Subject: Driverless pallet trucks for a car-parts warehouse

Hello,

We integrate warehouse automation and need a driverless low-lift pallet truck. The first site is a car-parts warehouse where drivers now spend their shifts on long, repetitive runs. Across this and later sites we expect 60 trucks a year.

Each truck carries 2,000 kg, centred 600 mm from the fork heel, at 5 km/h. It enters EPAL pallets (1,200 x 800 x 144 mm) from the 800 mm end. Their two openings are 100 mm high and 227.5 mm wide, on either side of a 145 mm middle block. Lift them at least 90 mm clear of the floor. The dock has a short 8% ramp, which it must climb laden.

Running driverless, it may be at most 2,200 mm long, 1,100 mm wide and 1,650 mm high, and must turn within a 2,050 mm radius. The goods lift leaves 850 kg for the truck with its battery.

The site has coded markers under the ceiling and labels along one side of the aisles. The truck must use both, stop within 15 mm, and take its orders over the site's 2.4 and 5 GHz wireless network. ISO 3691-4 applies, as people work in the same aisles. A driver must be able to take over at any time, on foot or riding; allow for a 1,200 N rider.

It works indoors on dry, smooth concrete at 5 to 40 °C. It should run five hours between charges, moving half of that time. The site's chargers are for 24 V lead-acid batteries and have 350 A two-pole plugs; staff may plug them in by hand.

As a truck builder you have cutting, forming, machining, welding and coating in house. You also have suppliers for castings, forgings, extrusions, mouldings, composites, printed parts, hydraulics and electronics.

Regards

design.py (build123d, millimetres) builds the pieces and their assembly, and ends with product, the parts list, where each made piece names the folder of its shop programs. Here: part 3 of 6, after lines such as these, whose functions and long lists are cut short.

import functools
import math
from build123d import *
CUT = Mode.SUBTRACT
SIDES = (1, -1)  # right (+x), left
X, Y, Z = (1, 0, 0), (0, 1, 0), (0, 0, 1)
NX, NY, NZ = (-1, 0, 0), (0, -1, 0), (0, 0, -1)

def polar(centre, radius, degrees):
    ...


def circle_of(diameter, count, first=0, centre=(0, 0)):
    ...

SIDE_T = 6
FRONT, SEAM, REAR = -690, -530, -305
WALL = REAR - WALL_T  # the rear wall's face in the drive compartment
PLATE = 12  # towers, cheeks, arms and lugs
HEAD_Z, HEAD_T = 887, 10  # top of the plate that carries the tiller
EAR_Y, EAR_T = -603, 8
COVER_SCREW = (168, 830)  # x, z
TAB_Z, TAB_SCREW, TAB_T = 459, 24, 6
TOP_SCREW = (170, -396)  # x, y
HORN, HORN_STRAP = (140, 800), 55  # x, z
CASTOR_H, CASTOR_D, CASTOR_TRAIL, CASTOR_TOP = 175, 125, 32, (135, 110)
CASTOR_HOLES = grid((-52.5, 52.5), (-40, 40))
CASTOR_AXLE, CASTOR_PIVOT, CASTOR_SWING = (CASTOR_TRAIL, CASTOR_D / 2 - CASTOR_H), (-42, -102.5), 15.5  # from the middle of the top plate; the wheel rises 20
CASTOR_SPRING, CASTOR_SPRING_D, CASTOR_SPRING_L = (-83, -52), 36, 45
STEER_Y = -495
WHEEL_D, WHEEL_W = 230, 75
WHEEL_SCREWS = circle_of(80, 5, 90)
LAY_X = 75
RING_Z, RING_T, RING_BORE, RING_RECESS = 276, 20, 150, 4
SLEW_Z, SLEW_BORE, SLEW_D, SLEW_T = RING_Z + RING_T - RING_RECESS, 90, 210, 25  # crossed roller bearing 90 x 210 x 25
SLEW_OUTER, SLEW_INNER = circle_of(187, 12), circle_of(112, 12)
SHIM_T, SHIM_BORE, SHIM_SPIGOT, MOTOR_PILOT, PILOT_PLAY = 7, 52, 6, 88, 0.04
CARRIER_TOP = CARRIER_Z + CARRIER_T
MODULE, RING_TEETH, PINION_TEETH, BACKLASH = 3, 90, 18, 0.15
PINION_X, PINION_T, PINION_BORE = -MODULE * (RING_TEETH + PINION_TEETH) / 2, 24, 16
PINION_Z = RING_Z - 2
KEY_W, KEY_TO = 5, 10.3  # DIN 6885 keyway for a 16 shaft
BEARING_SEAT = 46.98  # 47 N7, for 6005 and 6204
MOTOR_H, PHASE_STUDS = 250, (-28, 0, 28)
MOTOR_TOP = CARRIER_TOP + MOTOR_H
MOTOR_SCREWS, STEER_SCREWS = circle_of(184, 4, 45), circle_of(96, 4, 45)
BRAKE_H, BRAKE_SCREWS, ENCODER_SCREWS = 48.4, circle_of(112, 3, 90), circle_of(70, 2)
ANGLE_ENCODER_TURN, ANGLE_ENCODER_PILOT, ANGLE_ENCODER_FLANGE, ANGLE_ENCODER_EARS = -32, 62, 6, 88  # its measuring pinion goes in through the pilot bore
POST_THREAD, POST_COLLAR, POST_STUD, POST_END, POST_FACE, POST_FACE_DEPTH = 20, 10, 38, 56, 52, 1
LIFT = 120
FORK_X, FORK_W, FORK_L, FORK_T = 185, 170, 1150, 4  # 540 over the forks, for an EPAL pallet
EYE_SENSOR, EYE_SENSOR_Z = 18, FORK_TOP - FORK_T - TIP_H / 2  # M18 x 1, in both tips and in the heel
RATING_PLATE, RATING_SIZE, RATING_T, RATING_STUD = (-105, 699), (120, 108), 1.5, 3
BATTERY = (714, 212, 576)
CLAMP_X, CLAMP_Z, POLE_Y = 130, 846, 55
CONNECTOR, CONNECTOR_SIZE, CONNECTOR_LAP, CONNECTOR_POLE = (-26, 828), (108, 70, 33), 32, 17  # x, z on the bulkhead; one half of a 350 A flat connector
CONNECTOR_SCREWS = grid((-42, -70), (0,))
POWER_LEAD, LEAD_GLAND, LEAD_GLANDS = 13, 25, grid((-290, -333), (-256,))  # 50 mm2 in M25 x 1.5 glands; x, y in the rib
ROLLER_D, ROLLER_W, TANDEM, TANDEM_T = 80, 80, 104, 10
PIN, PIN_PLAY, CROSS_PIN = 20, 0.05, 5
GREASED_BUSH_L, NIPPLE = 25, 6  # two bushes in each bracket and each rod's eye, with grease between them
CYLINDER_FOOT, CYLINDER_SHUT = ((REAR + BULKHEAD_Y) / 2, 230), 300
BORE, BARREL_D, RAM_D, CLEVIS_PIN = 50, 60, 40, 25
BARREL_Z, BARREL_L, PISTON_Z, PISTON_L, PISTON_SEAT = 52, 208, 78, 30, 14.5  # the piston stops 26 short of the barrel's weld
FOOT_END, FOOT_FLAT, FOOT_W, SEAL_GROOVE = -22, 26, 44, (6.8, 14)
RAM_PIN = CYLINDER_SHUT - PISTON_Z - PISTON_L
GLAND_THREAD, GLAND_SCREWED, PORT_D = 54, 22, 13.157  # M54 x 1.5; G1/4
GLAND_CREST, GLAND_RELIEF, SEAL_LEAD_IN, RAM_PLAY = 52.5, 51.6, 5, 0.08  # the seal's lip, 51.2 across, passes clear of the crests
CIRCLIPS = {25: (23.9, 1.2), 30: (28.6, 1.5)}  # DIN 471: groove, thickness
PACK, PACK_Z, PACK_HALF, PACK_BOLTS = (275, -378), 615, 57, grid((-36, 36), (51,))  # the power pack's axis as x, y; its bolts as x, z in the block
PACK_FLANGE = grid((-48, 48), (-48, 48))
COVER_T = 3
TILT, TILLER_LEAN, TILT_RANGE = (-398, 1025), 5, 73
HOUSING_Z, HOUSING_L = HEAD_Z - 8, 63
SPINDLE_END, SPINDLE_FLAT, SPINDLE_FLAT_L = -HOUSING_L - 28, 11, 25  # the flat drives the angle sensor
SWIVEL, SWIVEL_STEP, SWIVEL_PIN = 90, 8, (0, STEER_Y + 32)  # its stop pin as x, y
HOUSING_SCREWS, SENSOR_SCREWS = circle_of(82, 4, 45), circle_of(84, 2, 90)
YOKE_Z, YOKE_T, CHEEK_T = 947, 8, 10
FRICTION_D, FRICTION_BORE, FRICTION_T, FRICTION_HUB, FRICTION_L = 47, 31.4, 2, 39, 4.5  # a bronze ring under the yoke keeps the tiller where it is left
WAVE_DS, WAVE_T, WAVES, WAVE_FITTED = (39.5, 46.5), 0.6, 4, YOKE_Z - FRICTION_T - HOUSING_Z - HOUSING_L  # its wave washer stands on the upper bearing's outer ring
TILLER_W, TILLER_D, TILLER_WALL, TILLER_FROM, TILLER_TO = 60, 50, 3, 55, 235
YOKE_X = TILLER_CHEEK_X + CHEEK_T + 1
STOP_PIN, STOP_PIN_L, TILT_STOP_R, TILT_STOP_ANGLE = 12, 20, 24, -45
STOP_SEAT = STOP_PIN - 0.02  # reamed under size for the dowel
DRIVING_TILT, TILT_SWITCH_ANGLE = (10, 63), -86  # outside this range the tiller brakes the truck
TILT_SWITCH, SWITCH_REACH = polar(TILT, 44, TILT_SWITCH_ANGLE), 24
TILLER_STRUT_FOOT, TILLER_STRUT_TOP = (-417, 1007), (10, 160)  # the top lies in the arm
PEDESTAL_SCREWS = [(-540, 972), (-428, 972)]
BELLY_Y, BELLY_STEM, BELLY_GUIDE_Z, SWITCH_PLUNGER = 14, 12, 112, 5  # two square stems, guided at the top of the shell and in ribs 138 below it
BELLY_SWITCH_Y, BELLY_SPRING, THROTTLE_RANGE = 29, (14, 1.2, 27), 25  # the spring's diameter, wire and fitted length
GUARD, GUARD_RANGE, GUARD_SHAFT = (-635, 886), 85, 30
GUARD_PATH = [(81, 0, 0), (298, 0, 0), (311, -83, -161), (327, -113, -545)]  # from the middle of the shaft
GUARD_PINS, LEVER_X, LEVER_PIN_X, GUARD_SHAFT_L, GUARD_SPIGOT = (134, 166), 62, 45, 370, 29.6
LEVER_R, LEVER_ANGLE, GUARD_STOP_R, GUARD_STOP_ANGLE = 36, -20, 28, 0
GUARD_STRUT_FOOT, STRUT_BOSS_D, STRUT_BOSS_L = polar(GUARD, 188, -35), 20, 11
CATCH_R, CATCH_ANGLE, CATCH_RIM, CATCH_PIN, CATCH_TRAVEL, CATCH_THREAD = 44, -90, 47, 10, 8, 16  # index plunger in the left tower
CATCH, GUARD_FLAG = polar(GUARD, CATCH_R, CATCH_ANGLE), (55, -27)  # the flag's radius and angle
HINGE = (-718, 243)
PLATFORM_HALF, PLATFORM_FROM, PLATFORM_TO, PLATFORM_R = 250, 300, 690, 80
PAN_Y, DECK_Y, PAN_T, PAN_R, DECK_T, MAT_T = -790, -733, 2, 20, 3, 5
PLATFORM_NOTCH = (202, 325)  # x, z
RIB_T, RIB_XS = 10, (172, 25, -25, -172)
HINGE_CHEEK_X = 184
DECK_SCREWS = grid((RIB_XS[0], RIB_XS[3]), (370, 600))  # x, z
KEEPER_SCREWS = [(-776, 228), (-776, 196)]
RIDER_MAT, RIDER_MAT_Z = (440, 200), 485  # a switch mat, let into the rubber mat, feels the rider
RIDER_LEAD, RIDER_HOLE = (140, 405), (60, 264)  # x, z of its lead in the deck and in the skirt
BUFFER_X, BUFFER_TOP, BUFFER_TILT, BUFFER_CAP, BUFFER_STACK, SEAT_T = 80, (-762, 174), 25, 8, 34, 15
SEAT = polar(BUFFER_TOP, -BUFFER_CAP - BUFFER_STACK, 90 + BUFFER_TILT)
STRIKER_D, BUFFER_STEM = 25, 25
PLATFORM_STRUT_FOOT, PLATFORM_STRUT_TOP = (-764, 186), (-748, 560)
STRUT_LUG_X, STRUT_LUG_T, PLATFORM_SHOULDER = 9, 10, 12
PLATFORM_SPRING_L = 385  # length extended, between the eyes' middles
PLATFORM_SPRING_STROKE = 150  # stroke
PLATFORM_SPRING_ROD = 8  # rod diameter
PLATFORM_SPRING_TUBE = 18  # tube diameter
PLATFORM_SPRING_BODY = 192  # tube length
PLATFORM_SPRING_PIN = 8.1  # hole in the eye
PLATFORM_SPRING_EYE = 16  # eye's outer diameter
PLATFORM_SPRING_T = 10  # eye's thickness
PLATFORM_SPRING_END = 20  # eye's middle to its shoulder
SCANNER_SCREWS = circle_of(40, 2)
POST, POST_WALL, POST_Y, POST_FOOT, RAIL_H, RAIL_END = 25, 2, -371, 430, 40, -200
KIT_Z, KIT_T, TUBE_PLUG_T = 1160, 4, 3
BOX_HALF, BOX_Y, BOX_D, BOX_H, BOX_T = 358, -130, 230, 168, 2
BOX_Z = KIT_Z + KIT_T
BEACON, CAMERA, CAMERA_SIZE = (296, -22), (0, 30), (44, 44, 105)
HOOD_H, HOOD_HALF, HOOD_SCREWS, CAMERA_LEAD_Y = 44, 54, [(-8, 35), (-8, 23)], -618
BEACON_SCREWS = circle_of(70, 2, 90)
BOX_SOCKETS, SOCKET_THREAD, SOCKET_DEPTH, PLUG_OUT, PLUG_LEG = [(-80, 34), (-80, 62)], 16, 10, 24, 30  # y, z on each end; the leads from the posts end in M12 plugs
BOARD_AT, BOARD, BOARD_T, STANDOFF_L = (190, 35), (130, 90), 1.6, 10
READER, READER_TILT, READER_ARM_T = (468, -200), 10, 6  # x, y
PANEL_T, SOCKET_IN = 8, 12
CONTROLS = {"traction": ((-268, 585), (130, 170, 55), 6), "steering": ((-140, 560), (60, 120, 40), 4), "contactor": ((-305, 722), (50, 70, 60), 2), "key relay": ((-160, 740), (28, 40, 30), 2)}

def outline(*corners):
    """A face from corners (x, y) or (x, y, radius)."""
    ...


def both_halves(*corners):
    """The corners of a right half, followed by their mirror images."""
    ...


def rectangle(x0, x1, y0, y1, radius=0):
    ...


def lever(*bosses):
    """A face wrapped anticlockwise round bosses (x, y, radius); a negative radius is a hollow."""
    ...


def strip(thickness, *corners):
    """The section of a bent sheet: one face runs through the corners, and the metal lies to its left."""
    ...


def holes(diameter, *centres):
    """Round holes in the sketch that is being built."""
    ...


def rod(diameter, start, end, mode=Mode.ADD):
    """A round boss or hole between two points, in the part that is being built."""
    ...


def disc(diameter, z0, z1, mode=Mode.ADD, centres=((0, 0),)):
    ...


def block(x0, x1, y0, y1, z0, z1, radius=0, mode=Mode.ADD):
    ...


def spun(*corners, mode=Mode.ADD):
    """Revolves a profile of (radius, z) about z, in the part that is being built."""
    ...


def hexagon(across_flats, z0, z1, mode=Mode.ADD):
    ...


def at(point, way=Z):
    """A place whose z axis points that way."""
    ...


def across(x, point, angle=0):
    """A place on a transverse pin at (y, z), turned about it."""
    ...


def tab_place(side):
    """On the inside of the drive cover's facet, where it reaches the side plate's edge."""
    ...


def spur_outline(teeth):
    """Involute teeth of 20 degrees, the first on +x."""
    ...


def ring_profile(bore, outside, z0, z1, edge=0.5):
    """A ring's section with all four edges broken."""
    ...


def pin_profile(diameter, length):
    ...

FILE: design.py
def make_piston():
    r, (low, high) = (BORE - 0.08) / 2, SEAL_GROOVE
    with BuildPart() as piston:
        spun((10, 0), (r - 1, 0), (r, 1), (r, low), (RAM_D / 2, low), (RAM_D / 2, high), (r, high), (r, PISTON_L - 1), (r - 1, PISTON_L), (12, PISTON_L), (12, PISTON_L - 5), (6.5, PISTON_L - 5), (6.5, PISTON_SEAT), (10, PISTON_SEAT))
    return piston.part


def make_ram():
    """Its origin lies on the piston."""
    r = (RAM_D - RAM_PLAY) / 2
    with BuildPart() as ram:
        spun((6, -4), (11.5, -4), (11.97, -3.5), (11.97, 0), (r, 0), (r, RAM_PIN + 17), (r - 1.5, RAM_PIN + 21), (0, RAM_PIN + 21), (0, 25), (5.1, 25), (5.1, 20), (6, 20))
        rod(CLEVIS_PIN, (-RAM_D, 0, RAM_PIN), (RAM_D, 0, RAM_PIN), CUT)
    return ram.part


# ---------------------------------------------------------------- tiller foot


def make_tiller_housing():
    """Seats for two 6005 bearings; its origin is its lower end."""
    flange, seat = HEAD_Z - HOUSING_Z, BEARING_SEAT / 2
    with BuildPart() as housing:
        spun((24, 0), (30.5, 0), (31, 0.5), (31, flange), (50, flange), (50, flange + 7), (31, flange + 7), (31, HOUSING_L - 0.5), (30.5, HOUSING_L), (24, HOUSING_L), (seat, HOUSING_L - 0.5), (seat, HOUSING_L - 12), (21, HOUSING_L - 12), (21, 12), (seat, 12), (seat, 0.5))
        disc(6.6, 0, HOUSING_L, CUT, HOUSING_SCREWS)
        with BuildSketch(Plane.XY.offset(HOUSING_L)):  # the yoke's stop pin runs in this step
            stop_slot(SWIVEL_PIN[1] - STEER_Y, 90 - SWIVEL, 2 * SWIVEL, Mode.ADD)
        extrude(amount=-SWIVEL_STEP, mode=CUT)
    return housing.part


def make_tiller_spindle():
    """Hollow for the harness; its origin lies on the upper bearing."""
    collar, (groove, width), end = YOKE_Z - HOUSING_Z - HOUSING_L, CIRCLIPS[25], SPINDLE_END
    with BuildPart() as spindle:
        spun((7, end), (11.5, end), (12.5, end + 1.5), (12.5, -HOUSING_L - width - 0.1), (groove / 2, -HOUSING_L - width - 0.1), (groove / 2, -HOUSING_L), (12.5, -HOUSING_L), (12.5, 0), (15.5, 0), (15.5, collar), (12.4, collar), (12.4, collar + YOKE_T + 4), (11.4, collar + YOKE_T + 5), (7, collar + YOKE_T + 5))
        block(SPINDLE_FLAT, 15, -10, 10, end, end + SPINDLE_FLAT_L, mode=CUT)
    return spindle.part


def make_friction_ring():
    """Its greased face, at z = 0, bears on the yoke; its hub centres the wave washer."""
    bore, hub, rim, edge = FRICTION_BORE / 2, FRICTION_HUB / 2, FRICTION_D / 2, 0.3
    with BuildPart() as friction:
        spun((bore + edge, 0), (rim - edge, 0), (rim, edge), (rim, FRICTION_T), (hub, FRICTION_T), (hub, FRICTION_L - edge), (hub - edge, FRICTION_L), (bore + edge, FRICTION_L), (bore, FRICTION_L - edge), (bore, edge))
    return friction.part


def make_yoke_base():
    half = YOKE_X + CHEEK_T / 2
    with BuildPart() as base:
        with BuildSketch():
            add(rectangle(-half, half, -570, -380, 5))
            holes(25, (0, STEER_Y))
            holes(STOP_PIN + 0.3, SWIVEL_PIN)
        extrude(amount=YOKE_T)
    return base.part


def make_yoke_cheek():
    y, z = TILT
    with BuildPart() as cheek:
        with BuildSketch(Plane.YZ):
            add(outline((-560, YOKE_Z + YOKE_T), (-385, YOKE_Z + YOKE_T), (y + 33, z - 20, 20), (y + 35, z + 34, 32), (y - 24, z + 34, 32), (-466, 992, 10), (-560, 988, 8)))
            holes(14, TILT)
            holes(12, TILLER_STRUT_FOOT)  # the key reaches the gas spring's screw through it
            holes(STOP_SEAT, polar(TILT, TILT_STOP_R, TILT_STOP_ANGLE))
            holes(22, TILT_SWITCH)  # the tilt switch is changed through it
            holes(5, *PEDESTAL_SCREWS)
        extrude(amount=CHEEK_T / 2, both=True)
    return cheek.part


def make_yoke_lug():
    y, z = TILLER_STRUT_FOOT
    with BuildPart() as lug:
        with BuildSketch(Plane.YZ):
            add(outline((y - 18, YOKE_Z + YOKE_T), (y + 35, YOKE_Z + YOKE_T), (y + 35, z - 15, 8), (y + 7, z + 9, 8), (y - 8, z + 9, 8)))
            holes(12, TILT_SWITCH)
            holes(5, TILLER_STRUT_FOOT)
        extrude(amount=STRUT_LUG_T / 2, both=True)
    return lug.part


def stop_slot(radius, first, sweep, mode=CUT):
    """A curved slot whose ends a stop pin meets, `sweep` degrees apart."""
    slack = math.degrees(0.3 / radius)
    ends = [polar((0, 0), radius, a) for a in (first + slack, first + sweep / 2, first + sweep - slack)]
    SlotArc(Edge.make_three_point_arc(*ends), STOP_PIN + 0.6, mode=mode)


def make_swivel_pin():
    with BuildPart() as pin:
        disc(STOP_PIN, 0, STOP_PIN_L)
    return pin.part


def make_tiller_cheek():
    last, first = (TILT_SWITCH_ANGLE - TILLER_LEAN - tilt for tilt in DRIVING_TILT)
    with BuildPart() as cheek:
        with BuildSketch(Plane.YZ):
            add(lever((0, 0, 37), (0, TILLER_FROM + 30, 15)))
            add(outline((0, 0), (*polar((0, 0), 51, first), 3), (*polar((0, 0), 57, (first + last) / 2), 40), (*polar((0, 0), 51, last), 3)))  # flag for the tilt switch
            holes(10, (0, 0))
            stop_slot(TILT_STOP_R, TILT_STOP_ANGLE - TILLER_LEAN - TILT_RANGE, TILT_RANGE)
        extrude(amount=CHEEK_T / 2, both=True)
    return cheek.part


def make_belly_spring():
    with BuildPart() as spring:
        disc(BELLY_SPRING[0], 0, BELLY_SPRING[2])
        disc(BELLY_SPRING[0] - 2 * BELLY_SPRING[1], 0, BELLY_SPRING[2], CUT)
    return spring.part


# ---------------------------------------------------------------- guard shaft and platform hinge


def make_guard_shaft():
    with BuildPart() as shaft:
        spun(*pin_profile(GUARD_SPIGOT, GUARD_SHAFT_L))  # its ends go into the arms' raw tube
        disc(GUARD_SHAFT - 0.1, -GUARD_PATH[0][0], GUARD_PATH[0][0])
        for z in (side * x for side in SIDES for x in (LEVER_PIN_X, *GUARD_PINS)):
            rod(8, (0, -20, z), (0, 20, z), CUT)
    return shaft.part


def make_guard_lever():
    first = GUARD_STOP_ANGLE
    with BuildPart() as plate:
        with BuildSketch(Plane.YZ):
            Circle(GUARD_STOP_R + 15)
            add(lever((0, 0, 24), (*polar((0, 0), LEVER_R, LEVER_ANGLE), 8)))
            holes(GUARD_SHAFT + 0.4, (0, 0))
            holes(5, polar((0, 0), LEVER_R, LEVER_ANGLE))
            stop_slot(GUARD_STOP_R, first, GUARD_RANGE)
        extrude(amount=STRUT_LUG_T / 2, both=True)
    return plate.part


def make_guard_catch():
    """The plunger's pin enters its notch with the arms down and its hole with the arms up; its flag tells that they are stowed"""
    up, play = polar((0, 0), CATCH_R, CATCH_ANGLE + GUARD_RANGE), 0.4
    with BuildPart() as plate:
        with BuildSketch(Plane.YZ):
            Circle(CATCH_RIM)
            add(rectangle(-30, 60, -60, 30, 30), mode=Mode.INTERSECT)
            add(lever((0, 0, 24), (*polar((0, 0), *GUARD_FLAG), 8), (*up, 14)))
            holes(GUARD_SHAFT + play, (0, 0))
            holes(CATCH_PIN + play, up)
            SlotCenterPoint(*(polar((0, 0), CATCH_R + out, CATCH_ANGLE) for out in (10, 0)), CATCH_PIN + play, mode=CUT)
        extrude(amount=STRUT_LUG_T / 2, both=True)
    return plate.part


def make_lever_hub():
    with BuildPart() as hub:
        spun(*ring_profile(GUARD_SHAFT, 40, -12, 12))
        rod(8, (0, -25, 0), (0, 25, 0), CUT)
    return hub.part


def make_strut_spacer():
    """A tapped boss, welded to the tower, that carries the gas spring's screw right beside the eye"""
    with BuildPart() as spacer:
        spun(*pin_profile(STRUT_BOSS_D, STRUT_BOSS_L))
        disc(5, -STRUT_BOSS_L, STRUT_BOSS_L, CUT)
    return spacer.part


def make_platform_rib():
    y, z = HINGE
    floor = PAN_Y + PAN_T
    with BuildPart() as rib:
        with BuildSketch(Plane.YZ):  # its heel meets the skirt when the platform is folded
            add(outline((y + 22, z - 22, 21), (y + 22, z + 29), (FRONT, z + 37), (FRONT, z + 53), (DECK_Y, PLATFORM_NOTCH[1] - 8, 6), (DECK_Y, PLATFORM_TO - 22), (floor, PLATFORM_TO - 45), (floor, z + 34, 10), (y - 16, z - 22, 21)))
            holes(23, HINGE)
            holes(8, PLATFORM_STRUT_TOP)
        extrude(amount=RIB_T / 2, both=True)
        for _, height in DECK_SCREWS[:2]:
            rod(5, (0, DECK_Y, height), (0, DECK_Y - 11, height), CUT)
            rod(4.2, (0, DECK_Y, height), (0, DECK_Y - 14, height), CUT)
    return rib.part


def make_striker_bar():
    with BuildPart() as bar:
        disc(STRIKER_D, 0, RIB_XS[0] - RIB_XS[1] - RIB_T)
    return bar.part


def make_hinge_shaft():
    with BuildPart() as shaft:
        spun(*pin_profile(PIN - PIN_PLAY, 2 * HINGE_CHEEK_X + PLATE))
    return shaft.part


def make_hinge_keeper():
    with BuildPart() as keeper:
        with BuildSketch(Plane.YZ):
            add(lever((*KEEPER_SCREWS[1], 13), (*HINGE, 16), (*KEEPER_SCREWS[0], 13)))
            holes(9, *KEEPER_SCREWS)
        extrude(amount=KIT_T / 2, both=True)
    return keeper.part


def make_buffer_plunger():
    """Its origin is the middle of its face."""
    r, grip, (groove, width) = BUFFER_STEM / 2, -BUFFER_CAP - BUFFER_STACK - SEAT_T, CIRCLIPS[BUFFER_STEM]
    with BuildPart() as plunger:
        spun((0, grip - 5), (r - 1, grip - 5), (r, grip - 4), (r, grip - width - 0.1), (groove / 2, grip - width - 0.1), (groove / 2, grip), (r, grip), (r, -BUFFER_CAP), (25, -BUFFER_CAP), (25, -1.5), (23.5, 0), (0, 0))
    return plunger.part


# ---------------------------------------------------------------- standard parts

CAP_HEADS = {3: (5.5, 2.5), 4: (7, 3), 5: (8.5, 4), 6: (10, 5), 8: (13, 6), 12: (18, 10)}  # ISO 4762: head, key
BUTTON_HEADS = {4: (7.6, 2.2, 2.5), 5: (9.5, 2.75, 3), 6: (10.5, 3.3, 4)}  # ISO 7380: head, height, key
WELD_NUTS = {4: (9, 3.5), 5: (9, 4), 6: (10, 5), 8: (14, 6.5)}  # DIN 929: across flats, height


def shank(d, length):
    return [(0, -length), (d / 2 - 0.6, -length), (d / 2, 0.6 - length), (d / 2, 0)]


@functools.cache
def cap_screw(d, length):
    head, key = CAP_HEADS[d]
    with BuildPart() as screw:
        spun(*shank(d, length), (head / 2, 0), (head / 2, 0.9 * d), (head / 2 - 0.1 * d, d), (0, d))
        hexagon(key, 0.45 * d, d, CUT)
    return screw.part

@functools.cache
def button_screw(d, length):
    head, height, key = BUTTON_HEADS[d]
    with BuildPart() as screw:
        spun(*shank(d, length), (head / 2, 0), (head / 2, 0.2 * height), (0.3 * head, height, 0.2 * head), (0, height))
        hexagon(key, 0.4 * height, height, CUT)
    return screw.part


@functools.cache
def hex_bolt(length):  # ISO 4017 M8
    with BuildPart() as bolt:
        spun(*shank(8, length), (0, 0))
        hexagon(13, 0, 5.3)
    return bolt.part


@functools.cache
def shoulder_screw(d, length):
    thread, reach, head, height, key = {6: (5, 9.5, 10, 4.5, 3), 8: (6, 11, 13, 5.5, 4), 12: (10, 16, 18, 8, 6)}[d]
    with BuildPart() as screw:
        spun(*((r, z - length) for r, z in shank(thread, reach)), (d / 2 - 0.02, -length), (d / 2 - 0.02, 0), (head / 2, 0), (head / 2, height), (0, height))
        hexagon(key, height / 2, height, CUT)
    return screw.part


def make_tapping_screw():
    with BuildPart() as screw:
        spun((0, -19), (0.4, -19), (2.1, -15.6), (2.1, 0), (4, 0), (4, 2), (2.6, 3.5), (0, 3.5))
    return screw.part


def make_lock_nut():
    with BuildPart() as nut:
        hexagon(30, 0, 18)
        spun((0, 18), (14.1, 18), (12, 24), (0, 24))
        disc(POST_THREAD, 0, 24, CUT)
    return nut.part


def make_grooved_stud():
    with BuildPart() as stud:
        spun(*shank(RATING_STUD + 0.05, 6), (2.6, 0), (2.6, 0.5), (1.4, 1.8, 1.5), (0, 1.8))
    return stud.part


def make_catch_body():
    with BuildPart() as body:
        spun(*shank(CATCH_THREAD, PLATE), (CATCH_THREAD / 2, 22), (0, 22))
        hexagon(19, 0, 8)
        disc(CATCH_PIN + 0.06, -PLATE, 22, CUT)
    return body.part


def make_catch_plunger():
    with BuildPart() as plunger:
        spun(*shank(CATCH_PIN, PLATE + CATCH_TRAVEL), (CATCH_PIN / 2, 22), (7, 22), (7, 50), (12.5, 56, 2), (12.5, 66, 4), (0, 66))
    return plunger.part


def make_lead_gland():
    """Drawn shut on its cable."""
    with BuildPart() as gland:
        spun(*shank(LEAD_GLAND, 9), (13, 0), (13, 9), (14.4, 9), (14.4, 30, 6), (0, 30))
        hexagon(30, 0, 7)
        hexagon(30, 9, 19)
        disc(POWER_LEAD + 0.2, 0, 30, CUT)
        disc(17.8, -9, 12, CUT)
    return gland.part


@functools.cache
def ring(bore, outside, length, centred=False):
    """A bush, washer, spring pin or bearing ring."""
    with BuildPart() as part:
        with BuildSketch(Plane.XY.offset(-length / 2 if centred else 0)):
            Circle(outside / 2)
            if bore:
                Circle(bore / 2, mode=CUT)
        extrude(amount=length)
    return part.part


def bush(bore, outside, length):
    return ring(bore, outside + 0.05, length, True)  # over its seat, to be pressed in


@functools.cache
def circlip(shaft):
    groove, width = CIRCLIPS[shaft]
    with BuildPart() as clip:
        with BuildSketch():
            Circle(groove / 2 + 3.2)
            holes(groove, (0, 0))
            add(rectangle(0, shaft, -1.5, 1.5), mode=CUT)
        extrude(amount=width)
    return clip.part


def dowel(d, length):
    with BuildPart() as pin:
        spun(*((r, z + length / 2) for r, z in pin_profile(d + 0.015, length)))  # m6
    return pin.part


def nut(d, across_flats, height):
    with BuildPart() as body:
        hexagon(across_flats, 0, height)
        disc(d, 0, height, CUT)
    return body.part


def weld_nut(d):
    return nut(d, *WELD_NUTS[d])


def make_set_screw():
    with BuildPart() as screw:
        spun(*shank(4, 20), (0, 0))
        hexagon(2, -2.5, 0, CUT)
    return screw.part


@functools.cache
def gas_spring_tube(diameter, rod_diameter, body):
    """Its origin is its eye, whose pin runs along x; the rod leaves along +z."""
    with BuildPart() as tube:
        spun((0, 12), (diameter / 2, 12, 3), (diameter / 2, 12 + body, 1), (rod_diameter / 2 + 0.05, 12 + body), (rod_diameter / 2 + 0.05, 16), (0, 16))
        block(-3, 3, -4.5, 4.5, 0, 13)
        rod(12, (-3, 0, 0), (3, 0, 0))
        rod(6.1, (-3, 0, 0), (3, 0, 0), CUT)
    return tube.part


@functools.cache
def gas_spring_rod(diameter, length):
    with BuildPart() as piston:
        disc(diameter, 10, length)
        block(-3, 3, -4.5, 4.5, 0, 10)
        rod(12, (-3, 0, 0), (3, 0, 0))
        rod(6.1, (-3, 0, 0), (3, 0, 0), CUT)
    return piston.part


def platform_spring_helper(x, way):
    with BuildPart() as eye:  # a flat eye at x, its neck pointing along way
        Cylinder(PLATFORM_SPRING_EYE / 2, PLATFORM_SPRING_T)
        with Locations((way * (PLATFORM_SPRING_END - 3) / 2, 0, 0)):
            Box(PLATFORM_SPRING_END - 3, 0.8 * PLATFORM_SPRING_EYE, PLATFORM_SPRING_T)
        with Locations(Location((way * (PLATFORM_SPRING_END - 1.5), 0, 0), (0, 90, 0))):
            Cylinder(0.45 * PLATFORM_SPRING_EYE, 3)  # the round shoulder
        Cylinder(PLATFORM_SPRING_PIN / 2, PLATFORM_SPRING_T, mode=Mode.SUBTRACT)
    return eye.part.moved(Location((x, 0, 0)))


def make_platform_spring_tube():
    with BuildPart() as tube:
        with Locations(Location((PLATFORM_SPRING_END, 0, 0), (0, 90, 0))):
            Cylinder(PLATFORM_SPRING_TUBE / 2, PLATFORM_SPRING_BODY, align=(Align.CENTER, Align.CENTER, Align.MIN))
        fillet(tube.faces().sort_by(Axis.X)[0].edges(), 0.2 * PLATFORM_SPRING_TUBE)
        fillet(tube.faces().sort_by(Axis.X)[-1].edges(), 0.1 * PLATFORM_SPRING_TUBE)
        with Locations(Location((PLATFORM_SPRING_END + PLATFORM_SPRING_BODY - 0.6 * PLATFORM_SPRING_TUBE, 0, 0), (0, 90, 0))):
            Torus(PLATFORM_SPRING_TUBE / 2 + 0.6, 1.2, mode=Mode.SUBTRACT)  # the groove rolled in to hold the rod's guide
        with Locations(Location((PLATFORM_SPRING_END + PLATFORM_SPRING_BODY, 0, 0), (0, 90, 0))):
            Cylinder(PLATFORM_SPRING_ROD / 2 + 0.1, PLATFORM_SPRING_BODY - 6, align=(Align.CENTER, Align.CENTER, Align.MAX), mode=Mode.SUBTRACT)
        add(platform_spring_helper(0, 1))
    return tube.part


def make_platform_spring_rod():
    with BuildPart() as rod:
        with Locations(Location((PLATFORM_SPRING_L - PLATFORM_SPRING_END, 0, 0), (0, 90, 0))):
            Cylinder(PLATFORM_SPRING_ROD / 2, PLATFORM_SPRING_L - 2 * PLATFORM_SPRING_END - 8 - PLATFORM_SPRING_STROKE, align=(Align.CENTER, Align.CENTER, Align.MAX))  # its inner end stops short of the tube's end when pushed in
        add(platform_spring_helper(PLATFORM_SPRING_L, -1))
    return rod.part


def make_disc_spring_stack():
    """Ten DIN 2093 B50 discs, set face to face."""
    step = BUFFER_STACK / 10
    outer = [p for k in range(5) for p in ((25, 2 * k * step), (25, (2 * k + 0.6) * step), (15, (2 * k + 1) * step), (25, (2 * k + 1.4) * step))]
    with BuildPart() as stack:
        spun((12.7, 0), *outer, (25, BUFFER_STACK), (12.7, BUFFER_STACK))
    return stack.part


def make_wave_washer():
    """Drawn as fitted."""
    rise = (WAVE_FITTED - WAVE_T) / 2
    rims = [Edge.make_spline([(*polar((0, 0), d / 2, a), rise * (1 - math.cos(math.radians(WAVES * a)))) for a in range(0, 360, 15)], periodic=True) for d in WAVE_DS]
    with BuildPart() as washer:
        add(Solid.extrude(Face.make_surface_from_curves(*rims), (0, 0, WAVE_T)))
    return washer.part


def make_piston_seal():
    with BuildPart() as seal:
        spun((20, 0), (21.5, 0), (22.5, 3.5), (23.5, 0), (25.6, 0), (24.9, 7), (20, 7))
    return seal.part


def make_wiper():
    with BuildPart() as wiper:
        spun((21, 0), (24, 0), (24, 5), (22, 5), (20.6, 7), (19.93, 7))
    return wiper.part


def make_elbow():
    """Its G1/4 stud points to -z, and its hose end to +y."""
    with BuildPart() as elbow:
        disc(PORT_D, -11, 0)
        hexagon(19, 0, 6)
        block(-8, 8, -8, 8, 6, 32, 3)
        rod(14, (0, 0, 24), (0, 26, 24))
        disc(6, -11, 24, CUT)
        rod(7, (0, -3.5, 24), (0, 26, 24), CUT)
    return elbow.part


@functools.cache
def plug(hole, head, depth):
    with BuildPart() as cap:
        spun((hole / 2 - 2, -depth), (hole / 2 - 0.6, -depth), (hole / 2 + 0.02, 1.5 - depth), (hole / 2 + 0.02, 0), (head / 2, 0), (head / 2, 2.5, 2), (0, 2.5), (0, 0), (hole / 2 - 2, 0))
    return cap.part


def make_grommet():
    with BuildPart() as grommet:
        spun((7.5, -BOX_T - 2), (12.5, -BOX_T - 2, 1), (12.5, -BOX_T), (10, -BOX_T), (10, 0), (12.5, 0), (12.5, 2, 1), (7.5, 2))
    return grommet.part


def barbed_neck(hole, wall):
    """The outside of a piece that snaps into a hole, from its tip to its collar."""
    r = hole / 2
    return [(r - 0.5, -wall - 2.5), (r + 0.45, -wall), (r - 0.1, -wall), (r - 0.1, 0)]


def cable_bush(hole, wall):
    bore = hole / 2 - 1.1
    with BuildPart() as bush:
        spun((bore, -wall - 2.5), *barbed_neck(hole, wall), (hole / 2 + 2, 0), (hole / 2 + 2, 1.5), (bore, 1.5, 1))
    return bush.part


def snap_cap(hole, head, wall):
    bore = hole / 2 - 1.2
    with BuildPart() as cap:
        spun((bore, -wall - 2.5), *barbed_neck(hole, wall), (head / 2, 0), (head / 2, 2.5, 2), (0, 2.5), (0, 1), (bore, 1))
    return cap.part


def tube_plug(width, height, hole=0):
    x, y = width / 2, height / 2
    with BuildPart() as cap:
        block(-x, x, -y, y, 0, TUBE_PLUG_T, 3)
        block(POST_WALL - x - 0.02, x - POST_WALL + 0.02, POST_WALL - y - 0.02, y - POST_WALL + 0.02, -12, 0, 3)
        block(4 - x, x - 4, 4 - y, y - 4, -12, 0, 1, CUT)
        if hole:
            disc(hole, 0, TUBE_PLUG_T, CUT)
    return cap.part


def make_grease_nipple():
    with BuildPart() as nipple:
        spun(*shank(NIPPLE, 4), (NIPPLE / 2, 3), (2.2, 4.5), (3.25, 6), (3.25, 7), (2, 9), (0, 9))
        hexagon(7, 0, 3)
        disc(2, -4, 8, CUT)
    return nipple.part


def make_standoff():
    with BuildPart() as standoff:
        hexagon(5.5, 0, STANDOFF_L)
        disc(3, -5, 0)
        disc(3, STANDOFF_L - 7, STANDOFF_L, CUT)
    return standoff.part


# ---------------------------------------------------------------- bought wheels and drive


def make_load_roller():
    half, seat = ROLLER_W / 2, BEARING_SEAT / 2
    with BuildPart() as roller:
        spun((seat, -half), (ROLLER_D / 2, -half, 4), (ROLLER_D / 2, half, 4), (seat, half), (seat, half - 14), (20, half - 14), (20, 14 - half), (seat, 14 - half))
    return roller.part


def make_castor_top():
    with BuildPart() as top:
        with BuildSketch():
            RectangleRounded(*CASTOR_TOP, 8)
        extrude(amount=-5)
        spun((0, -25), (14, -25), (14, -22.1), (8, -22.1), (8, -17), (35, -17, 3), (35, -5), (0, -5))
        disc(9, -5, 0, CUT, CASTOR_HOLES)
    return top.part


def make_castor_fork():
    """It swivels under the top plate and carries the rocker's pin and the spring's seat."""
    (y, z), (seat, height) = CASTOR_PIVOT, CASTOR_SPRING
    with BuildPart() as fork:
        extrude(Plane.XZ * strip(5, (38.5, -130), (38.5, -17, 9), (-38.5, -17, 9), (-38.5, -130)), 100, both=True)
        cheek = [(-36, -17), (-42, height + 20), (seat - 5, height + 20), (seat - 5, height - 20), (y - 8, z - 15, 12), (y + 14, z - 15, 12), (38, -34, 10), (38, -17)]
        extrude(Plane.YZ * outline(*cheek), 40, both=True, mode=Mode.INTERSECT)
        block(-34, 34, seat - 5, seat, height - 20, height + 20)
        block(-20, 20, seat + CASTOR_SPRING_L + 5, seat + CASTOR_SPRING_L + 13, height + 10, -21)  # the spring holds the rocker against this stop
        disc(16.1, -23, -16, CUT)
        rod(12, (-38.5, y, z), (38.5, y, z))
    return fork.part


def make_castor_rocker():
    seat, height = CASTOR_SPRING[0] + CASTOR_SPRING_L, CASTOR_SPRING[1]
    with BuildPart() as rocker:
        with BuildSketch(Plane.YZ):
            add(lever((*CASTOR_PIVOT, 14), (*CASTOR_AXLE, 15), (seat + 4, height + 8, 10)))
            holes(12.1, CASTOR_PIVOT)
        extrude(amount=33, both=True)
        block(-28, 28, -CASTOR_D, CASTOR_D, -CASTOR_H, 0, mode=CUT)
        block(-30, 30, seat, seat + 5, height - 18, height + 18)
        rod(12, (-33, *CASTOR_AXLE), (33, *CASTOR_AXLE))
    return rocker.part


def make_castor_wheel():
    half = [(6.05, 27.5), (14, 27.5), (16, 22), (46, 22), (48, 25), (CASTOR_D / 2, 25, 5)]
    with BuildPart() as wheel:
        spun(*((c[0], -c[1], *c[2:]) for c in half), *half[::-1])
    return wheel.part


def make_drive_tyre():
    with BuildPart() as tyre:
        spun((95, -WHEEL_W / 2), (WHEEL_D / 2, -WHEEL_W / 2, 8), (WHEEL_D / 2, WHEEL_W / 2, 8), (95, WHEEL_W / 2))
    return tyre.part


def make_drive_rim():
    half = WHEEL_W / 2
    with BuildPart() as rim:
        spun((22.5, 8), (82, 8, 8), (86, -half), (95, -half), (95, half), (86, half), (84, 22, 4), (22.5, 22))
        disc(13, 0, half, CUT, WHEEL_SCREWS)
    return rim.part


def make_gearbox_housing():
    """Its origin lies on the floor, under the steering axis."""
    axle, spigot = WHEEL_D / 2, (RING_BORE - PILOT_PLAY) / 2
    with BuildPart() as housing:
        rod(168, (42, 0, axle), (120, 0, axle))
        block(42, 116, -48, 48, axle, 236, 14)
        extrude(Plane.XY.offset(233) * lever((0, 0, 40), (LAY_X, 0, 67)), RING_Z - 233, dir=Z)
        disc(210, RING_Z - 16, RING_Z)
        spun((0, RING_Z), (spigot, RING_Z), (spigot, SLEW_Z - 3), (spigot - 1, SLEW_Z - 2), (0, SLEW_Z - 2))
        rod(152, (58, 0, axle), (104, 0, axle), CUT)  # oil room of the bevel stage
        rod(40.1, (40, 0, axle), (114, 0, axle), CUT)
        extrude(Plane.XY.offset(238) * lever((0, 0, 18), (LAY_X, 0, 61)), 20, dir=Z, mode=CUT)  # oil room of the helical stage
        disc(26.1, 180, 270, CUT, [(LAY_X, 0)])
        disc(30.1, 240, SLEW_Z, CUT)
        disc(8, RING_Z - 15, RING_Z, CUT, SLEW_OUTER)
    return housing.part


def make_gearbox_output():
    """Wheel flange, shaft and crown wheel; z runs along the axle."""
    with BuildPart() as shaft:
        spun((0, 10), (22.45, 10), (22.45, 22), (55, 22), (55, 41.5), (20, 41.5), (20, 92), (50, 92), (50, 85), (74, 89), (74, 103.5), (20, 103.5), (20, 113), (0, 113))
        disc(12, 22, 42, CUT, WHEEL_SCREWS)
    return shaft.part


def make_gearbox_layshaft():
    with BuildPart() as shaft:
        spun((0, 165), (9, 165), (13, 189), (13, 238.5), (59, 238.5), (59, 257.5), (13, 257.5), (13, 269), (0, 269))
    return shaft.part


def make_gearbox_input():
    with BuildPart() as shaft:
        spun((0, 238.5), (15.5, 238.5), (15.5, 257.5), (15, 257.5), (15, 322), (10, 322), (10, 296), (0, 296))
        block(0, 12.8, -3, 3, 298, 322, mode=CUT)
    return shaft.part


def make_slew_outer_ring():
    with BuildPart() as part:
        spun((75.25, 0), (SLEW_D / 2, 0), (SLEW_D / 2, SLEW_T), (75.25, SLEW_T), (75.25, 19.5), (82.25, 12.5), (75.25, 5.5))
        disc(9, 0, SLEW_T, CUT, SLEW_OUTER)
        disc(14, SLEW_T - 8.5, SLEW_T, CUT, SLEW_OUTER)
    return part.part


def make_slew_inner_ring():
    with BuildPart() as part:
        spun((SLEW_BORE / 2, 0), (74.75, 0), (74.75, 5.5), (75.15, 5.5), (82.15, 12.5), (75.15, 19.5), (74.75, 19.5), (74.75, SLEW_T), (SLEW_BORE / 2, SLEW_T))
        disc(8, 0, SLEW_T, CUT, SLEW_INNER)
    return part.part


def make_traction_stator():
    """Its origin lies on the carrier."""
    fins = [p for z in range(50, 200, 15) for p in ((82, z), (78, z + 1), (78, z + 7), (82, z + 8))]
    spigot = (MOTOR_PILOT - PILOT_PLAY) / 2
    with BuildPart() as stator:
        spun((10.05, -8), (spigot, -8), (spigot, 10), (66, 10), (66, 0), (100, 0), (100, 14), (82, 14), *fins, (82, MOTOR_H, 8), (10.05, MOTOR_H), (10.05, 205), (48, 205), (48, 55), (10.05, 55))
        disc(9, 0, 14, CUT, MOTOR_SCREWS)
        block(-108, -70, -42, 42, 205, 238, 4)  # terminal block with studs U, V, W
        disc(8, 238, 252, centres=[(-96, y) for y in PHASE_STUDS])
        disc(6, MOTOR_H - 15, MOTOR_H, CUT, BRAKE_SCREWS)
    return stator.part


def make_traction_rotor():
    low, high = 297 - CARRIER_TOP, MOTOR_H + BRAKE_H + 18
    with BuildPart() as rotor:
        spun((0, low), (10, low), (10, 55.5), (47.5, 55.5), (47.5, 204.5), (10, 204.5), (10, high), (0, high))
        block(0, 12.5, -3, 3, low + 2, low + 22)  # its keys
        block(0, 12.5, -3, 3, MOTOR_H + 1, MOTOR_H + 19)
    return rotor.part


def make_brake_body():
    with BuildPart() as body:
        spun((17.5, 9.2), (63.5, 9.2), (63.5, 16), (64, 16), (64, BRAKE_H, 1.5), (17.5, BRAKE_H))
        disc(10, 0, 10, centres=BRAKE_SCREWS)
        disc(6.4, 0, BRAKE_H, CUT, BRAKE_SCREWS)
        disc(3, BRAKE_H - 8, BRAKE_H, CUT, ENCODER_SCREWS)
    return body.part


def make_brake_disc():
    with BuildPart() as rotor:
        spun((10, 0.1), (50, 0.1), (50, 9.1), (17, 9.1), (17, 20), (10, 20))
        block(0, 12.8, -3, 3, 0, 20, mode=CUT)
    return rotor.part


def make_motor_encoder():
    with BuildPart() as encoder:
        disc(58, 0, 22)
        block(-40, 40, -6, 6, 0, 3, 5)
        disc(20.4, 0, 19, CUT)
        disc(3.4, 0, 3, CUT, ENCODER_SCREWS)
    return encoder.part


def make_steering_motor():
    with BuildPart() as motor:
        spun((11.05, -8), (24.95, -8), (24.95, 0), (40, 0), (40, 85), (36, 88), (36, 96), (38, 96), (38, 200, 4), (26, 200), (26, 225, 3), (0, 225), (0, 40.5), (25.5, 40.5), (25.5, 24.5), (11.05, 24.5))
        with BuildSketch():
            RectangleRounded(84, 84, 8)
            holes(60, (0, 0))
            holes(6.6, *STEER_SCREWS)
        extrude(amount=10)
    return motor.part


def make_steering_output():
    shoulder = PINION_Z + PINION_T - CARRIER_TOP
    end = shoulder - PINION_T + 0.5
    with BuildPart() as shaft:
        spun((3, end), (PINION_BORE / 2 - 0.5, end), (PINION_BORE / 2, end + 0.5), (PINION_BORE / 2, shoulder), (11, shoulder), (11, 25), (25, 25), (25, 40), (0, 40), (0, end + 16), (3, end + 16))
        block(5, KEY_TO - 0.3, 0.015 - KEY_W / 2, KEY_W / 2 - 0.015, end + 2, shoulder - 2)  # DIN 6885 key, h9
    return shaft.part


def make_steering_encoder():
    """Its origin lies on the carrier."""
    ears = circle_of(ANGLE_ENCODER_EARS, 2, 90)
    with BuildPart() as encoder:
        with BuildSketch():
            for ear in ears:
                add(lever((0, 0, 34), (*ear, 8)))
            holes(6.6, *ears)
        extrude(amount=ANGLE_ENCODER_FLANGE)
        spun((0, -6), ((ANGLE_ENCODER_PILOT - PILOT_PLAY) / 2, -6, 1), ((ANGLE_ENCODER_PILOT - PILOT_PLAY) / 2, 0), (29, 0), (29, 40, 3), (0, 40))
        spun((0, -6), (6.05, -6), (6.05, 13.9), (15.1, 13.9), (15.1, 24.1), (0, 24.1), mode=CUT)
    return encoder.part


def make_measuring_pinion():
    top = RING_Z + RING_T - 2 - CARRIER_TOP
    with BuildPart() as pinion:
        extrude(Plane.XY.offset(top) * spur_outline(PINION_TEETH), 10, dir=NZ)
        spun((0, top), (6, top), (6, 14), (15, 14), (15, 24), (0, 24))
    return pinion.part


# ---------------------------------------------------------------- bought supply, hydraulics and controls


def make_battery_tray():
    x, y, height = BATTERY[0] / 2, BATTERY[1] / 2, BATTERY[2]
    with BuildPart() as tray:
        block(-x, x, -y, y, 0, height, 5)
        extrude(Plane.YZ * outline((-y, 0, 18), (y, 0, 18), (y, height), (-y, height)), x, both=True, mode=Mode.INTERSECT)
        block(12 - x, x - 12, 12 - y, y - 12, 6, height, mode=CUT)
        for side in SIDES:  # lifting ears, cranked inward to leave room for a hook
            ear = [(x - 3, height - 1), (x - 3, height + 12, 8), (x - 28, height + 26, 4), (x - 28, height + 66)]
            extrude(Plane.XZ * strip(side * SIDE_T, *((side * corner[0], *corner[1:]) for corner in ear)), 28, both=True)
            rod(25, *((side * (x - inward), 0, height + 44) for inward in (20, 40)), CUT)
    return tray.part


def make_battery_cells():
    """Twelve 2 V cells with their filler caps, poles and links."""
    pitch, y, top = (BATTERY[0] - 24) / 12, BATTERY[1] / 2 - 12, BATTERY[2] - 12
    middles = [pitch * (k - 5.5) for k in range(12)]
    with BuildPart() as cells:
        block(-6 * pitch, 6 * pitch, -y, y, 6, top - 8)
        with BuildSketch(Plane.XY.offset(top - 8)):
            with Locations(*((x, 0) for x in middles)):
                Rectangle(pitch - 3, 2 * y - 3)
        extrude(amount=8)
        with BuildSketch(Plane.XY.offset(top)):
            with Locations(*((x, 0) for x in middles)):
                Circle(17)
            with Locations(*((x + pitch / 2, POLE_Y * (-1) ** k) for k, x in enumerate(middles[:-1]))):
                SlotCenterToCenter(pitch, 22)
            with Locations((middles[0], -POLE_Y), (middles[-1], -POLE_Y)):
                Circle(11)
        extrude(amount=22)
    return cells.part


def make_battery_connector():
    """The truck's half, screwed to the bulkhead; the origin lies under the middle of the mated pair."""
    (length, width, height), lap = CONNECTOR_SIZE, CONNECTOR_LAP / 2
    with BuildPart() as half:
        block(lap - length, lap, -width / 2, width / 2, 0, height, 3)
        block(-lap, lap, 4 - width / 2, width / 2 - 4, 4, height - 4, mode=CUT)
        disc(6.6, 0, height, CUT, CONNECTOR_SCREWS)
        disc(12, height - 2, height, CUT, CONNECTOR_SCREWS)
    return half.part


def make_battery_plug():
    """The battery's half, with the handle that pulls it toward +x; the charger takes the same plug."""
    (length, width, height), lap = CONNECTOR_SIZE, CONNECTOR_LAP / 2
    with BuildPart() as half:
        block(lap, length - lap, -width / 2, width / 2, 1, height, 3)
        block(-lap, lap, 4.1 - width / 2, width / 2 - 4.1, 4.1, height - 4.1)
        with BuildSketch(Plane.XY.offset(height)):
            add(rectangle(40, 170, -width / 2, width / 2, 12))
            add(rectangle(100, 158, 9 - width / 2, width / 2 - 9, 8), mode=CUT)
        extrude(amount=8)
    return half.part


def make_pump_block():
    """Gear pump with check valve, relief valve, sieve, lowering solenoid and flow regulator."""
    with BuildPart() as part:
        block(-PACK_HALF, PACK_HALF, -PACK_HALF, WALL - PACK[1], 0, 60, 4)
        rod(34, (22, -PACK_HALF, 30), (22, -105, 30))
        rod(20, (-28, -PACK_HALF, 30), (-28, -80, 30))
        rod(19, (-PACK_HALF, -20, 30), (-75, -20, 30))
        for x, z in PACK_BOLTS:
            rod(9, (x, -PACK_HALF, z), (x, WALL - PACK[1], z), CUT)
        disc(6, 0, 60, CUT, PACK_FLANGE)
    return part.part


def make_pump_motor():
    with BuildPart() as motor:
        spun((0, 60), (56, 60), (56, 190), (54, 190), (54, 205, 6), (0, 205))
        block(-PACK_HALF, PACK_HALF, -PACK_HALF, PACK_HALF, 60, 66, 8)
        disc(6.6, 60, 66, CUT, PACK_FLANGE)
        for y in (-16, 16):
            rod(8, (-50, y, 175), (-70, y, 175))
    return motor.part


def make_oil_tank():
    with BuildPart() as tank:
        spun((0, -140), (55, -140, 14), (55, 0), (0, 0))
        block(-PACK_HALF, PACK_HALF, -PACK_HALF, PACK_HALF, -6, 0, 8)
        spun((0, 0), (52, 0), (52, -137, 11), (0, -137), mode=CUT)
        disc(6.6, -6, 0, CUT, PACK_FLANGE)
        rod(26, (0, -53, -25), (0, -75, -25))
    return tank.part


@functools.cache
def footed_unit(size, foot, hole, terminals=0):
    """A case on z = 0 with a foot at each end, and a row of terminal studs or a ribbed top."""
    x, y, height = size[0] / 2, size[1] / 2, size[2]
    with BuildPart() as unit:
        block(-x, x, -y, y, 0, height, 4)
        block(-x - 13, x + 13, -8, 8, 0, foot, 4)
        disc(hole, 0, foot, CUT, circle_of(2 * x + 14, 2))
        if terminals:
            disc(10, height, height + 10, centres=[(0, 2 * y * ((k + 0.5) / terminals - 0.5)) for k in range(terminals)])
            if x >= 30:  # keyed socket for the signal leads
                block(x - SOCKET_IN - 7, x - SOCKET_IN + 7, -0.6 * y, 0.6 * y, height, height + 10, 2)
                block(x - SOCKET_IN + 7, x - SOCKET_IN + 9, -3, 3, height, height + 10)
        else:
            with BuildSketch(Plane.XY.offset(height)):
                with GridLocations(12, 0, int(x / 6) - 1, 1):
                    Rectangle(6, 2 * y)
            extrude(amount=-height / 8, mode=CUT)
    return unit.part


def control_unit(name):
    _, size, studs = CONTROLS[name]
    return footed_unit(size, 5, 5.5, studs)


def make_ceiling_camera():
    with BuildPart() as camera:
        add(footed_unit(CAMERA_SIZE, 3, 4.5, 1))
        spun((0, CAMERA_SIZE[2]), (15, CAMERA_SIZE[2]), (15, 135), (20, 140), (20, 158), (16, 158), (0, 155))
    return camera.part


def make_horn():
    with BuildPart() as horn:
        block(-9, 9, -9, HORN_STRAP + 9, 0, 3, 4)
        spun((0, 3), (24, 3), (28, 20), (40, 22), (40, 28), (14, 34), (0, 34))
        disc(6.6, 0, 3, CUT, [(0, HORN_STRAP)])
    return horn.part


@functools.cache
def proximity_switch(reach):
    """M12 x 1 with its lock nut, which bears at z = 0."""
    with BuildPart() as switch:
        disc(12, -reach, 24)
        hexagon(17, 0, 4)
    return switch.part


def eye_sensor(wall):
    """Its lock nut bears behind the wall at z = 0, and its lens lies 1 under the wall's face."""
    with BuildPart() as sensor:
        disc(EYE_SENSOR, 1 - wall, 46 - wall)
        hexagon(24, 0, 4)
    return sensor.part


def make_rider_mat():
    with BuildPart() as mat:
        with BuildSketch(Plane.XZ):
            with Locations((0, RIDER_MAT_Z)):
                RectangleRounded(*RIDER_MAT, 5)
        extrude(amount=-MAT_T)
        rod(10, *((RIDER_LEAD[0], y, RIDER_LEAD[1]) for y in (0, -2 * DECK_T)))  # moulded outlet of its lead
    return mat.part


def make_panel_socket():
    with BuildPart() as socket:
        spun(*shank(SOCKET_THREAD, SOCKET_DEPTH), (6, 0), (6, 13), (0, 13))
        hexagon(19, 0, 3)
        block(3, 7, -1.05, 1.05, 5, 13, mode=CUT)  # its coding
    return socket.part


def make_angled_plug():
    """Drawn on its socket; the lead leaves toward -x."""
    with BuildPart() as body:
        spun((6.05, 4), (7.5, 4), (7.5, 15), (6.8, 15), (6.8, PLUG_OUT + 8, 2), (0, PLUG_OUT + 8), (0, 13), (6.05, 13))
        rod(10, (0, 0, PLUG_OUT), (-PLUG_LEG, 0, PLUG_OUT))
        block(3.1, 7, -1, 1, 5.5, 13)
    return body.part


def make_belly_switch():
    with BuildPart() as switch:
        add(proximity_switch(SWITCH_REACH))
        disc(5.1, -SWITCH_REACH, 14 - SWITCH_REACH, CUT)
    return switch.part


def make_belly_plunger():
    with BuildPart() as plunger:
        spun(*((r, z + 10 - SWITCH_REACH) for r, z in (*shank(5, SWITCH_PLUNGER + 10), (0, 0))))
    return plunger.part


def make_tiller_sensor():
    with BuildPart() as sensor:
        disc(64, 0, 24)
        block(-8, 8, -49, 49, 0, 4, 6)
        disc(30, 0, 24, CUT)
        disc(36.1, 2.9, 21.1, CUT)
        disc(4.5, 0, 4, CUT, SENSOR_SCREWS)
    return sensor.part


def make_sensor_rotor():
    with BuildPart() as rotor:
        with BuildSketch(Plane.XY.offset(3)):
            Circle(18)
            holes(25.04, (0, 0))
            add(rectangle(SPINDLE_FLAT + 0.02, 14, -8, 8))
        extrude(amount=18)
    return rotor.part


def make_throttle_sensor():
    with BuildPart() as sensor:
        Box(36, 30, 30)
        rod(8.1, (-18, 0, 0), (18, 0, 0), CUT)
        with BuildSketch(Plane.YZ):  # the sector in which its sprung vane turns
            add(outline((0, 0), *(polar((0, 0), 13.5, 90 + k * (THROTTLE_RANGE + 15) / 2) for k in range(-2, 3))))
        extrude(amount=5.1, both=True, mode=CUT)
    return sensor.part


def make_throttle_shaft():
    with BuildPart() as shaft:
        rod(8, (-85, 0, 0), (85, 0, 0))
        for side in SIDES:
            block(*sorted((side * 49, side * 85)), 3, 5, -5, 5, mode=CUT)
        extrude(Plane.YZ * outline((0, 0), polar((0, 0), 12, 75), polar((0, 0), 12, 105)), 5, both=True)
    return shaft.part


def make_rocker():
    with BuildPart() as switch:
        block(-9.5, 9.5, -6.35, 6.35, -11, 0)
        block(-3.9, 3.9, -2.4, 2.4, -17.1, -11)
        block(-10.5, 10.5, -7.5, 7.5, 0, 2)
        extrude(Plane.XZ * outline(*both_halves((9.5, -7), (10.1, -2.5))), 2, both=True)
        extrude(Plane.XZ * outline((-8.3, 2), (8.3, 2), (8.3, 5.1), (-8.3, 3.1)), 5, both=True)
    return switch.part


# ---------------------------------------------------------------- bought parts on the outside


@functools.cache
def panel_device(neck, head, height, depth):
    """A lamp, button, lock or gauge whose bezel bears on its panel at z = 0."""
    with BuildPart() as device:
        spun((0, -depth), (neck / 2, -depth), (neck / 2, 0), (head / 2, 0), (head / 2, height / 2, height / 6), (head / 2 - 3, height / 2), (head / 2 - 3, height, height / 3), (0, height))
    return device.part


def make_stop_button():
    with BuildPart() as button:
        spun((0, -44), (11, -44), (11, 0), (14.75, 0), (14.75, 11), (9, 11), (9, 20), (20, 22), (20, 37, 6), (0, 39))
    return button.part


def make_stop_collar():
    with BuildPart() as collar:
        spun((11.2, 0), (33, 0, 5), (41, 36), (38, 36), (30.5, 2, 3), (11.2, 2))
        extrude(Plane.XZ * outline((-20, 40), (-11, 14, 6), (11, 14, 6), (20, 40)), 50, both=True, mode=CUT)
    return collar.part


def make_key():
    with BuildPart() as key:
        with BuildSketch(Plane.YZ):
            add(outline(*both_halves((4, 0), (4, 6), (12, 10, 4), (12, 28, 8))))
            holes(5, (0, 22))
        extrude(amount=1.2, both=True)
    return key.part


def make_beacon_base():
    with BuildPart() as base:
        spun((6, 0), (59, 0), (53, 24, 3), (44, 24), (44, 27), (45.5, 27), (45.5, 30), (0, 30), (0, 10), (6, 10))
        disc(5, 0, 12, CUT, BEACON_SCREWS)
    return base.part


def make_beacon_lens():
    ribs = [p for z in range(34, 94, 10) for p in ((50 - z / 40, z), (51 - z / 40, z + 3), (50 - z / 40, z + 6))]
    with BuildPart() as lens:
        spun((46, 27), (44, 27), (44, 24), (49.5, 24), *ribs, (47, 108, 10), (0, 109), (0, 106), (44, 105, 8))
    return lens.part


def make_scanner():
    with BuildPart() as scanner:
        spun((0, 0), (31, 0), (31, 42, 2), (27, 44), (25, 70), (28, 71), (28, 82, 5), (0, 82))
        disc(4, 0, 9, CUT, SCANNER_SCREWS)
    return scanner.part


def front_camera_threads():
    return [([side * HOOD_HALF, *spot], [side * (HOOD_HALF - 8), *spot]) for side in SIDES for spot in HOOD_SCREWS]


def make_front_camera():
    """It is screwed between the hood's sides."""
    with BuildPart() as camera:
        extrude(Plane.XZ.offset(28) * rectangle(-HOOD_HALF, HOOD_HALF, HOOD_H - 26, HOOD_H - 0.5, 2.5), 26, dir=Y)
        for x in (-28, 0, 28):
            rod(12, (x, -28, HOOD_H - 13), (x, -26, HOOD_H - 13), CUT)
        for ends in front_camera_threads():
            rod(4, *ends, CUT)
    return camera.part


def make_code_reader():
    """It hangs by its wedge-shaped top and looks out to the side, a little downward."""
    lean = Plane(Rot(0, READER_TILT, 0))
    with BuildPart() as reader:
        extrude(lean.offset(15) * rectangle(-29, 29, -24, 24, 6), -118)
        split(bisect_by=Plane.XY, keep=Keep.BOTTOM)
        extrude(lean * (Plane.XZ.offset(24) * rectangle(-19, 15, -92, -30, 12)), 7)
        rod(28, *(lean.from_local_coords((x, 0, -62)) for x in (26, 30)), CUT)
        disc(4, -9, 0, CUT, circle_of(36, 2))
    return reader.part


# ---------------------------------------------------------------- assembly


def pin_at(x, point, angle=0, way=X):
    """A round piece on a transverse axis; its cross holes stand upright until it is turned."""
    return across(x, point, angle) * at((0, 0, 0), way)


def each_fork(*offsets):
    """x of a piece at these distances outward from each fork's middle."""
    return [side * (FORK_X + offset) for side in SIDES for offset in offsets]


def copies(name, last, first=1):
    return [f"{name}-{k}" for k in range(first, last + 1)]


def batch(name, count, k):
    """The k-th lot of `count` copies, from 0."""
    return copies(name, count * (k + 1), count * k + 1)


def one(*names):
    return [f"{name}-1" for name in names]


if __name__ == "__main__":
    UP, DRIVE = Pos(0, 0, LIFT), Pos(0, STEER_Y, 0)
    AXLE, ON_CARRIER, ON_MOTOR = DRIVE * at((0, 0, WHEEL_D / 2), X), DRIVE * Pos(0, 0, CARRIER_TOP), DRIVE * Pos(0, 0, MOTOR_TOP)
    COVER_SEATS = [*(at((side * COVER_SCREW[0], EAR_Y - COVER_T, COVER_SCREW[1]), NY) for side in SIDES), *(tab_place(side) * Pos(0, TAB_SCREW, COVER_T) for side in SIDES),
                   *(Pos(side * TOP_SCREW[0], TOP_SCREW[1], HEAD_Z + COVER_T) for side in SIDES)]
    PINION = DRIVE * Location((PINION_X, 0, PINION_Z), (0, 0, 180 / PINION_TEETH))
    CYLINDER, GUARD_AT, SEAT_AT = across(0, CYLINDER_FOOT), across(0, GUARD), across(0, SEAT, BUFFER_TILT)
    PISTON = CYLINDER * Pos(0, 0, PISTON_Z + LIFT)

    BOX = Pos(0, BOX_Y, BOX_Z)
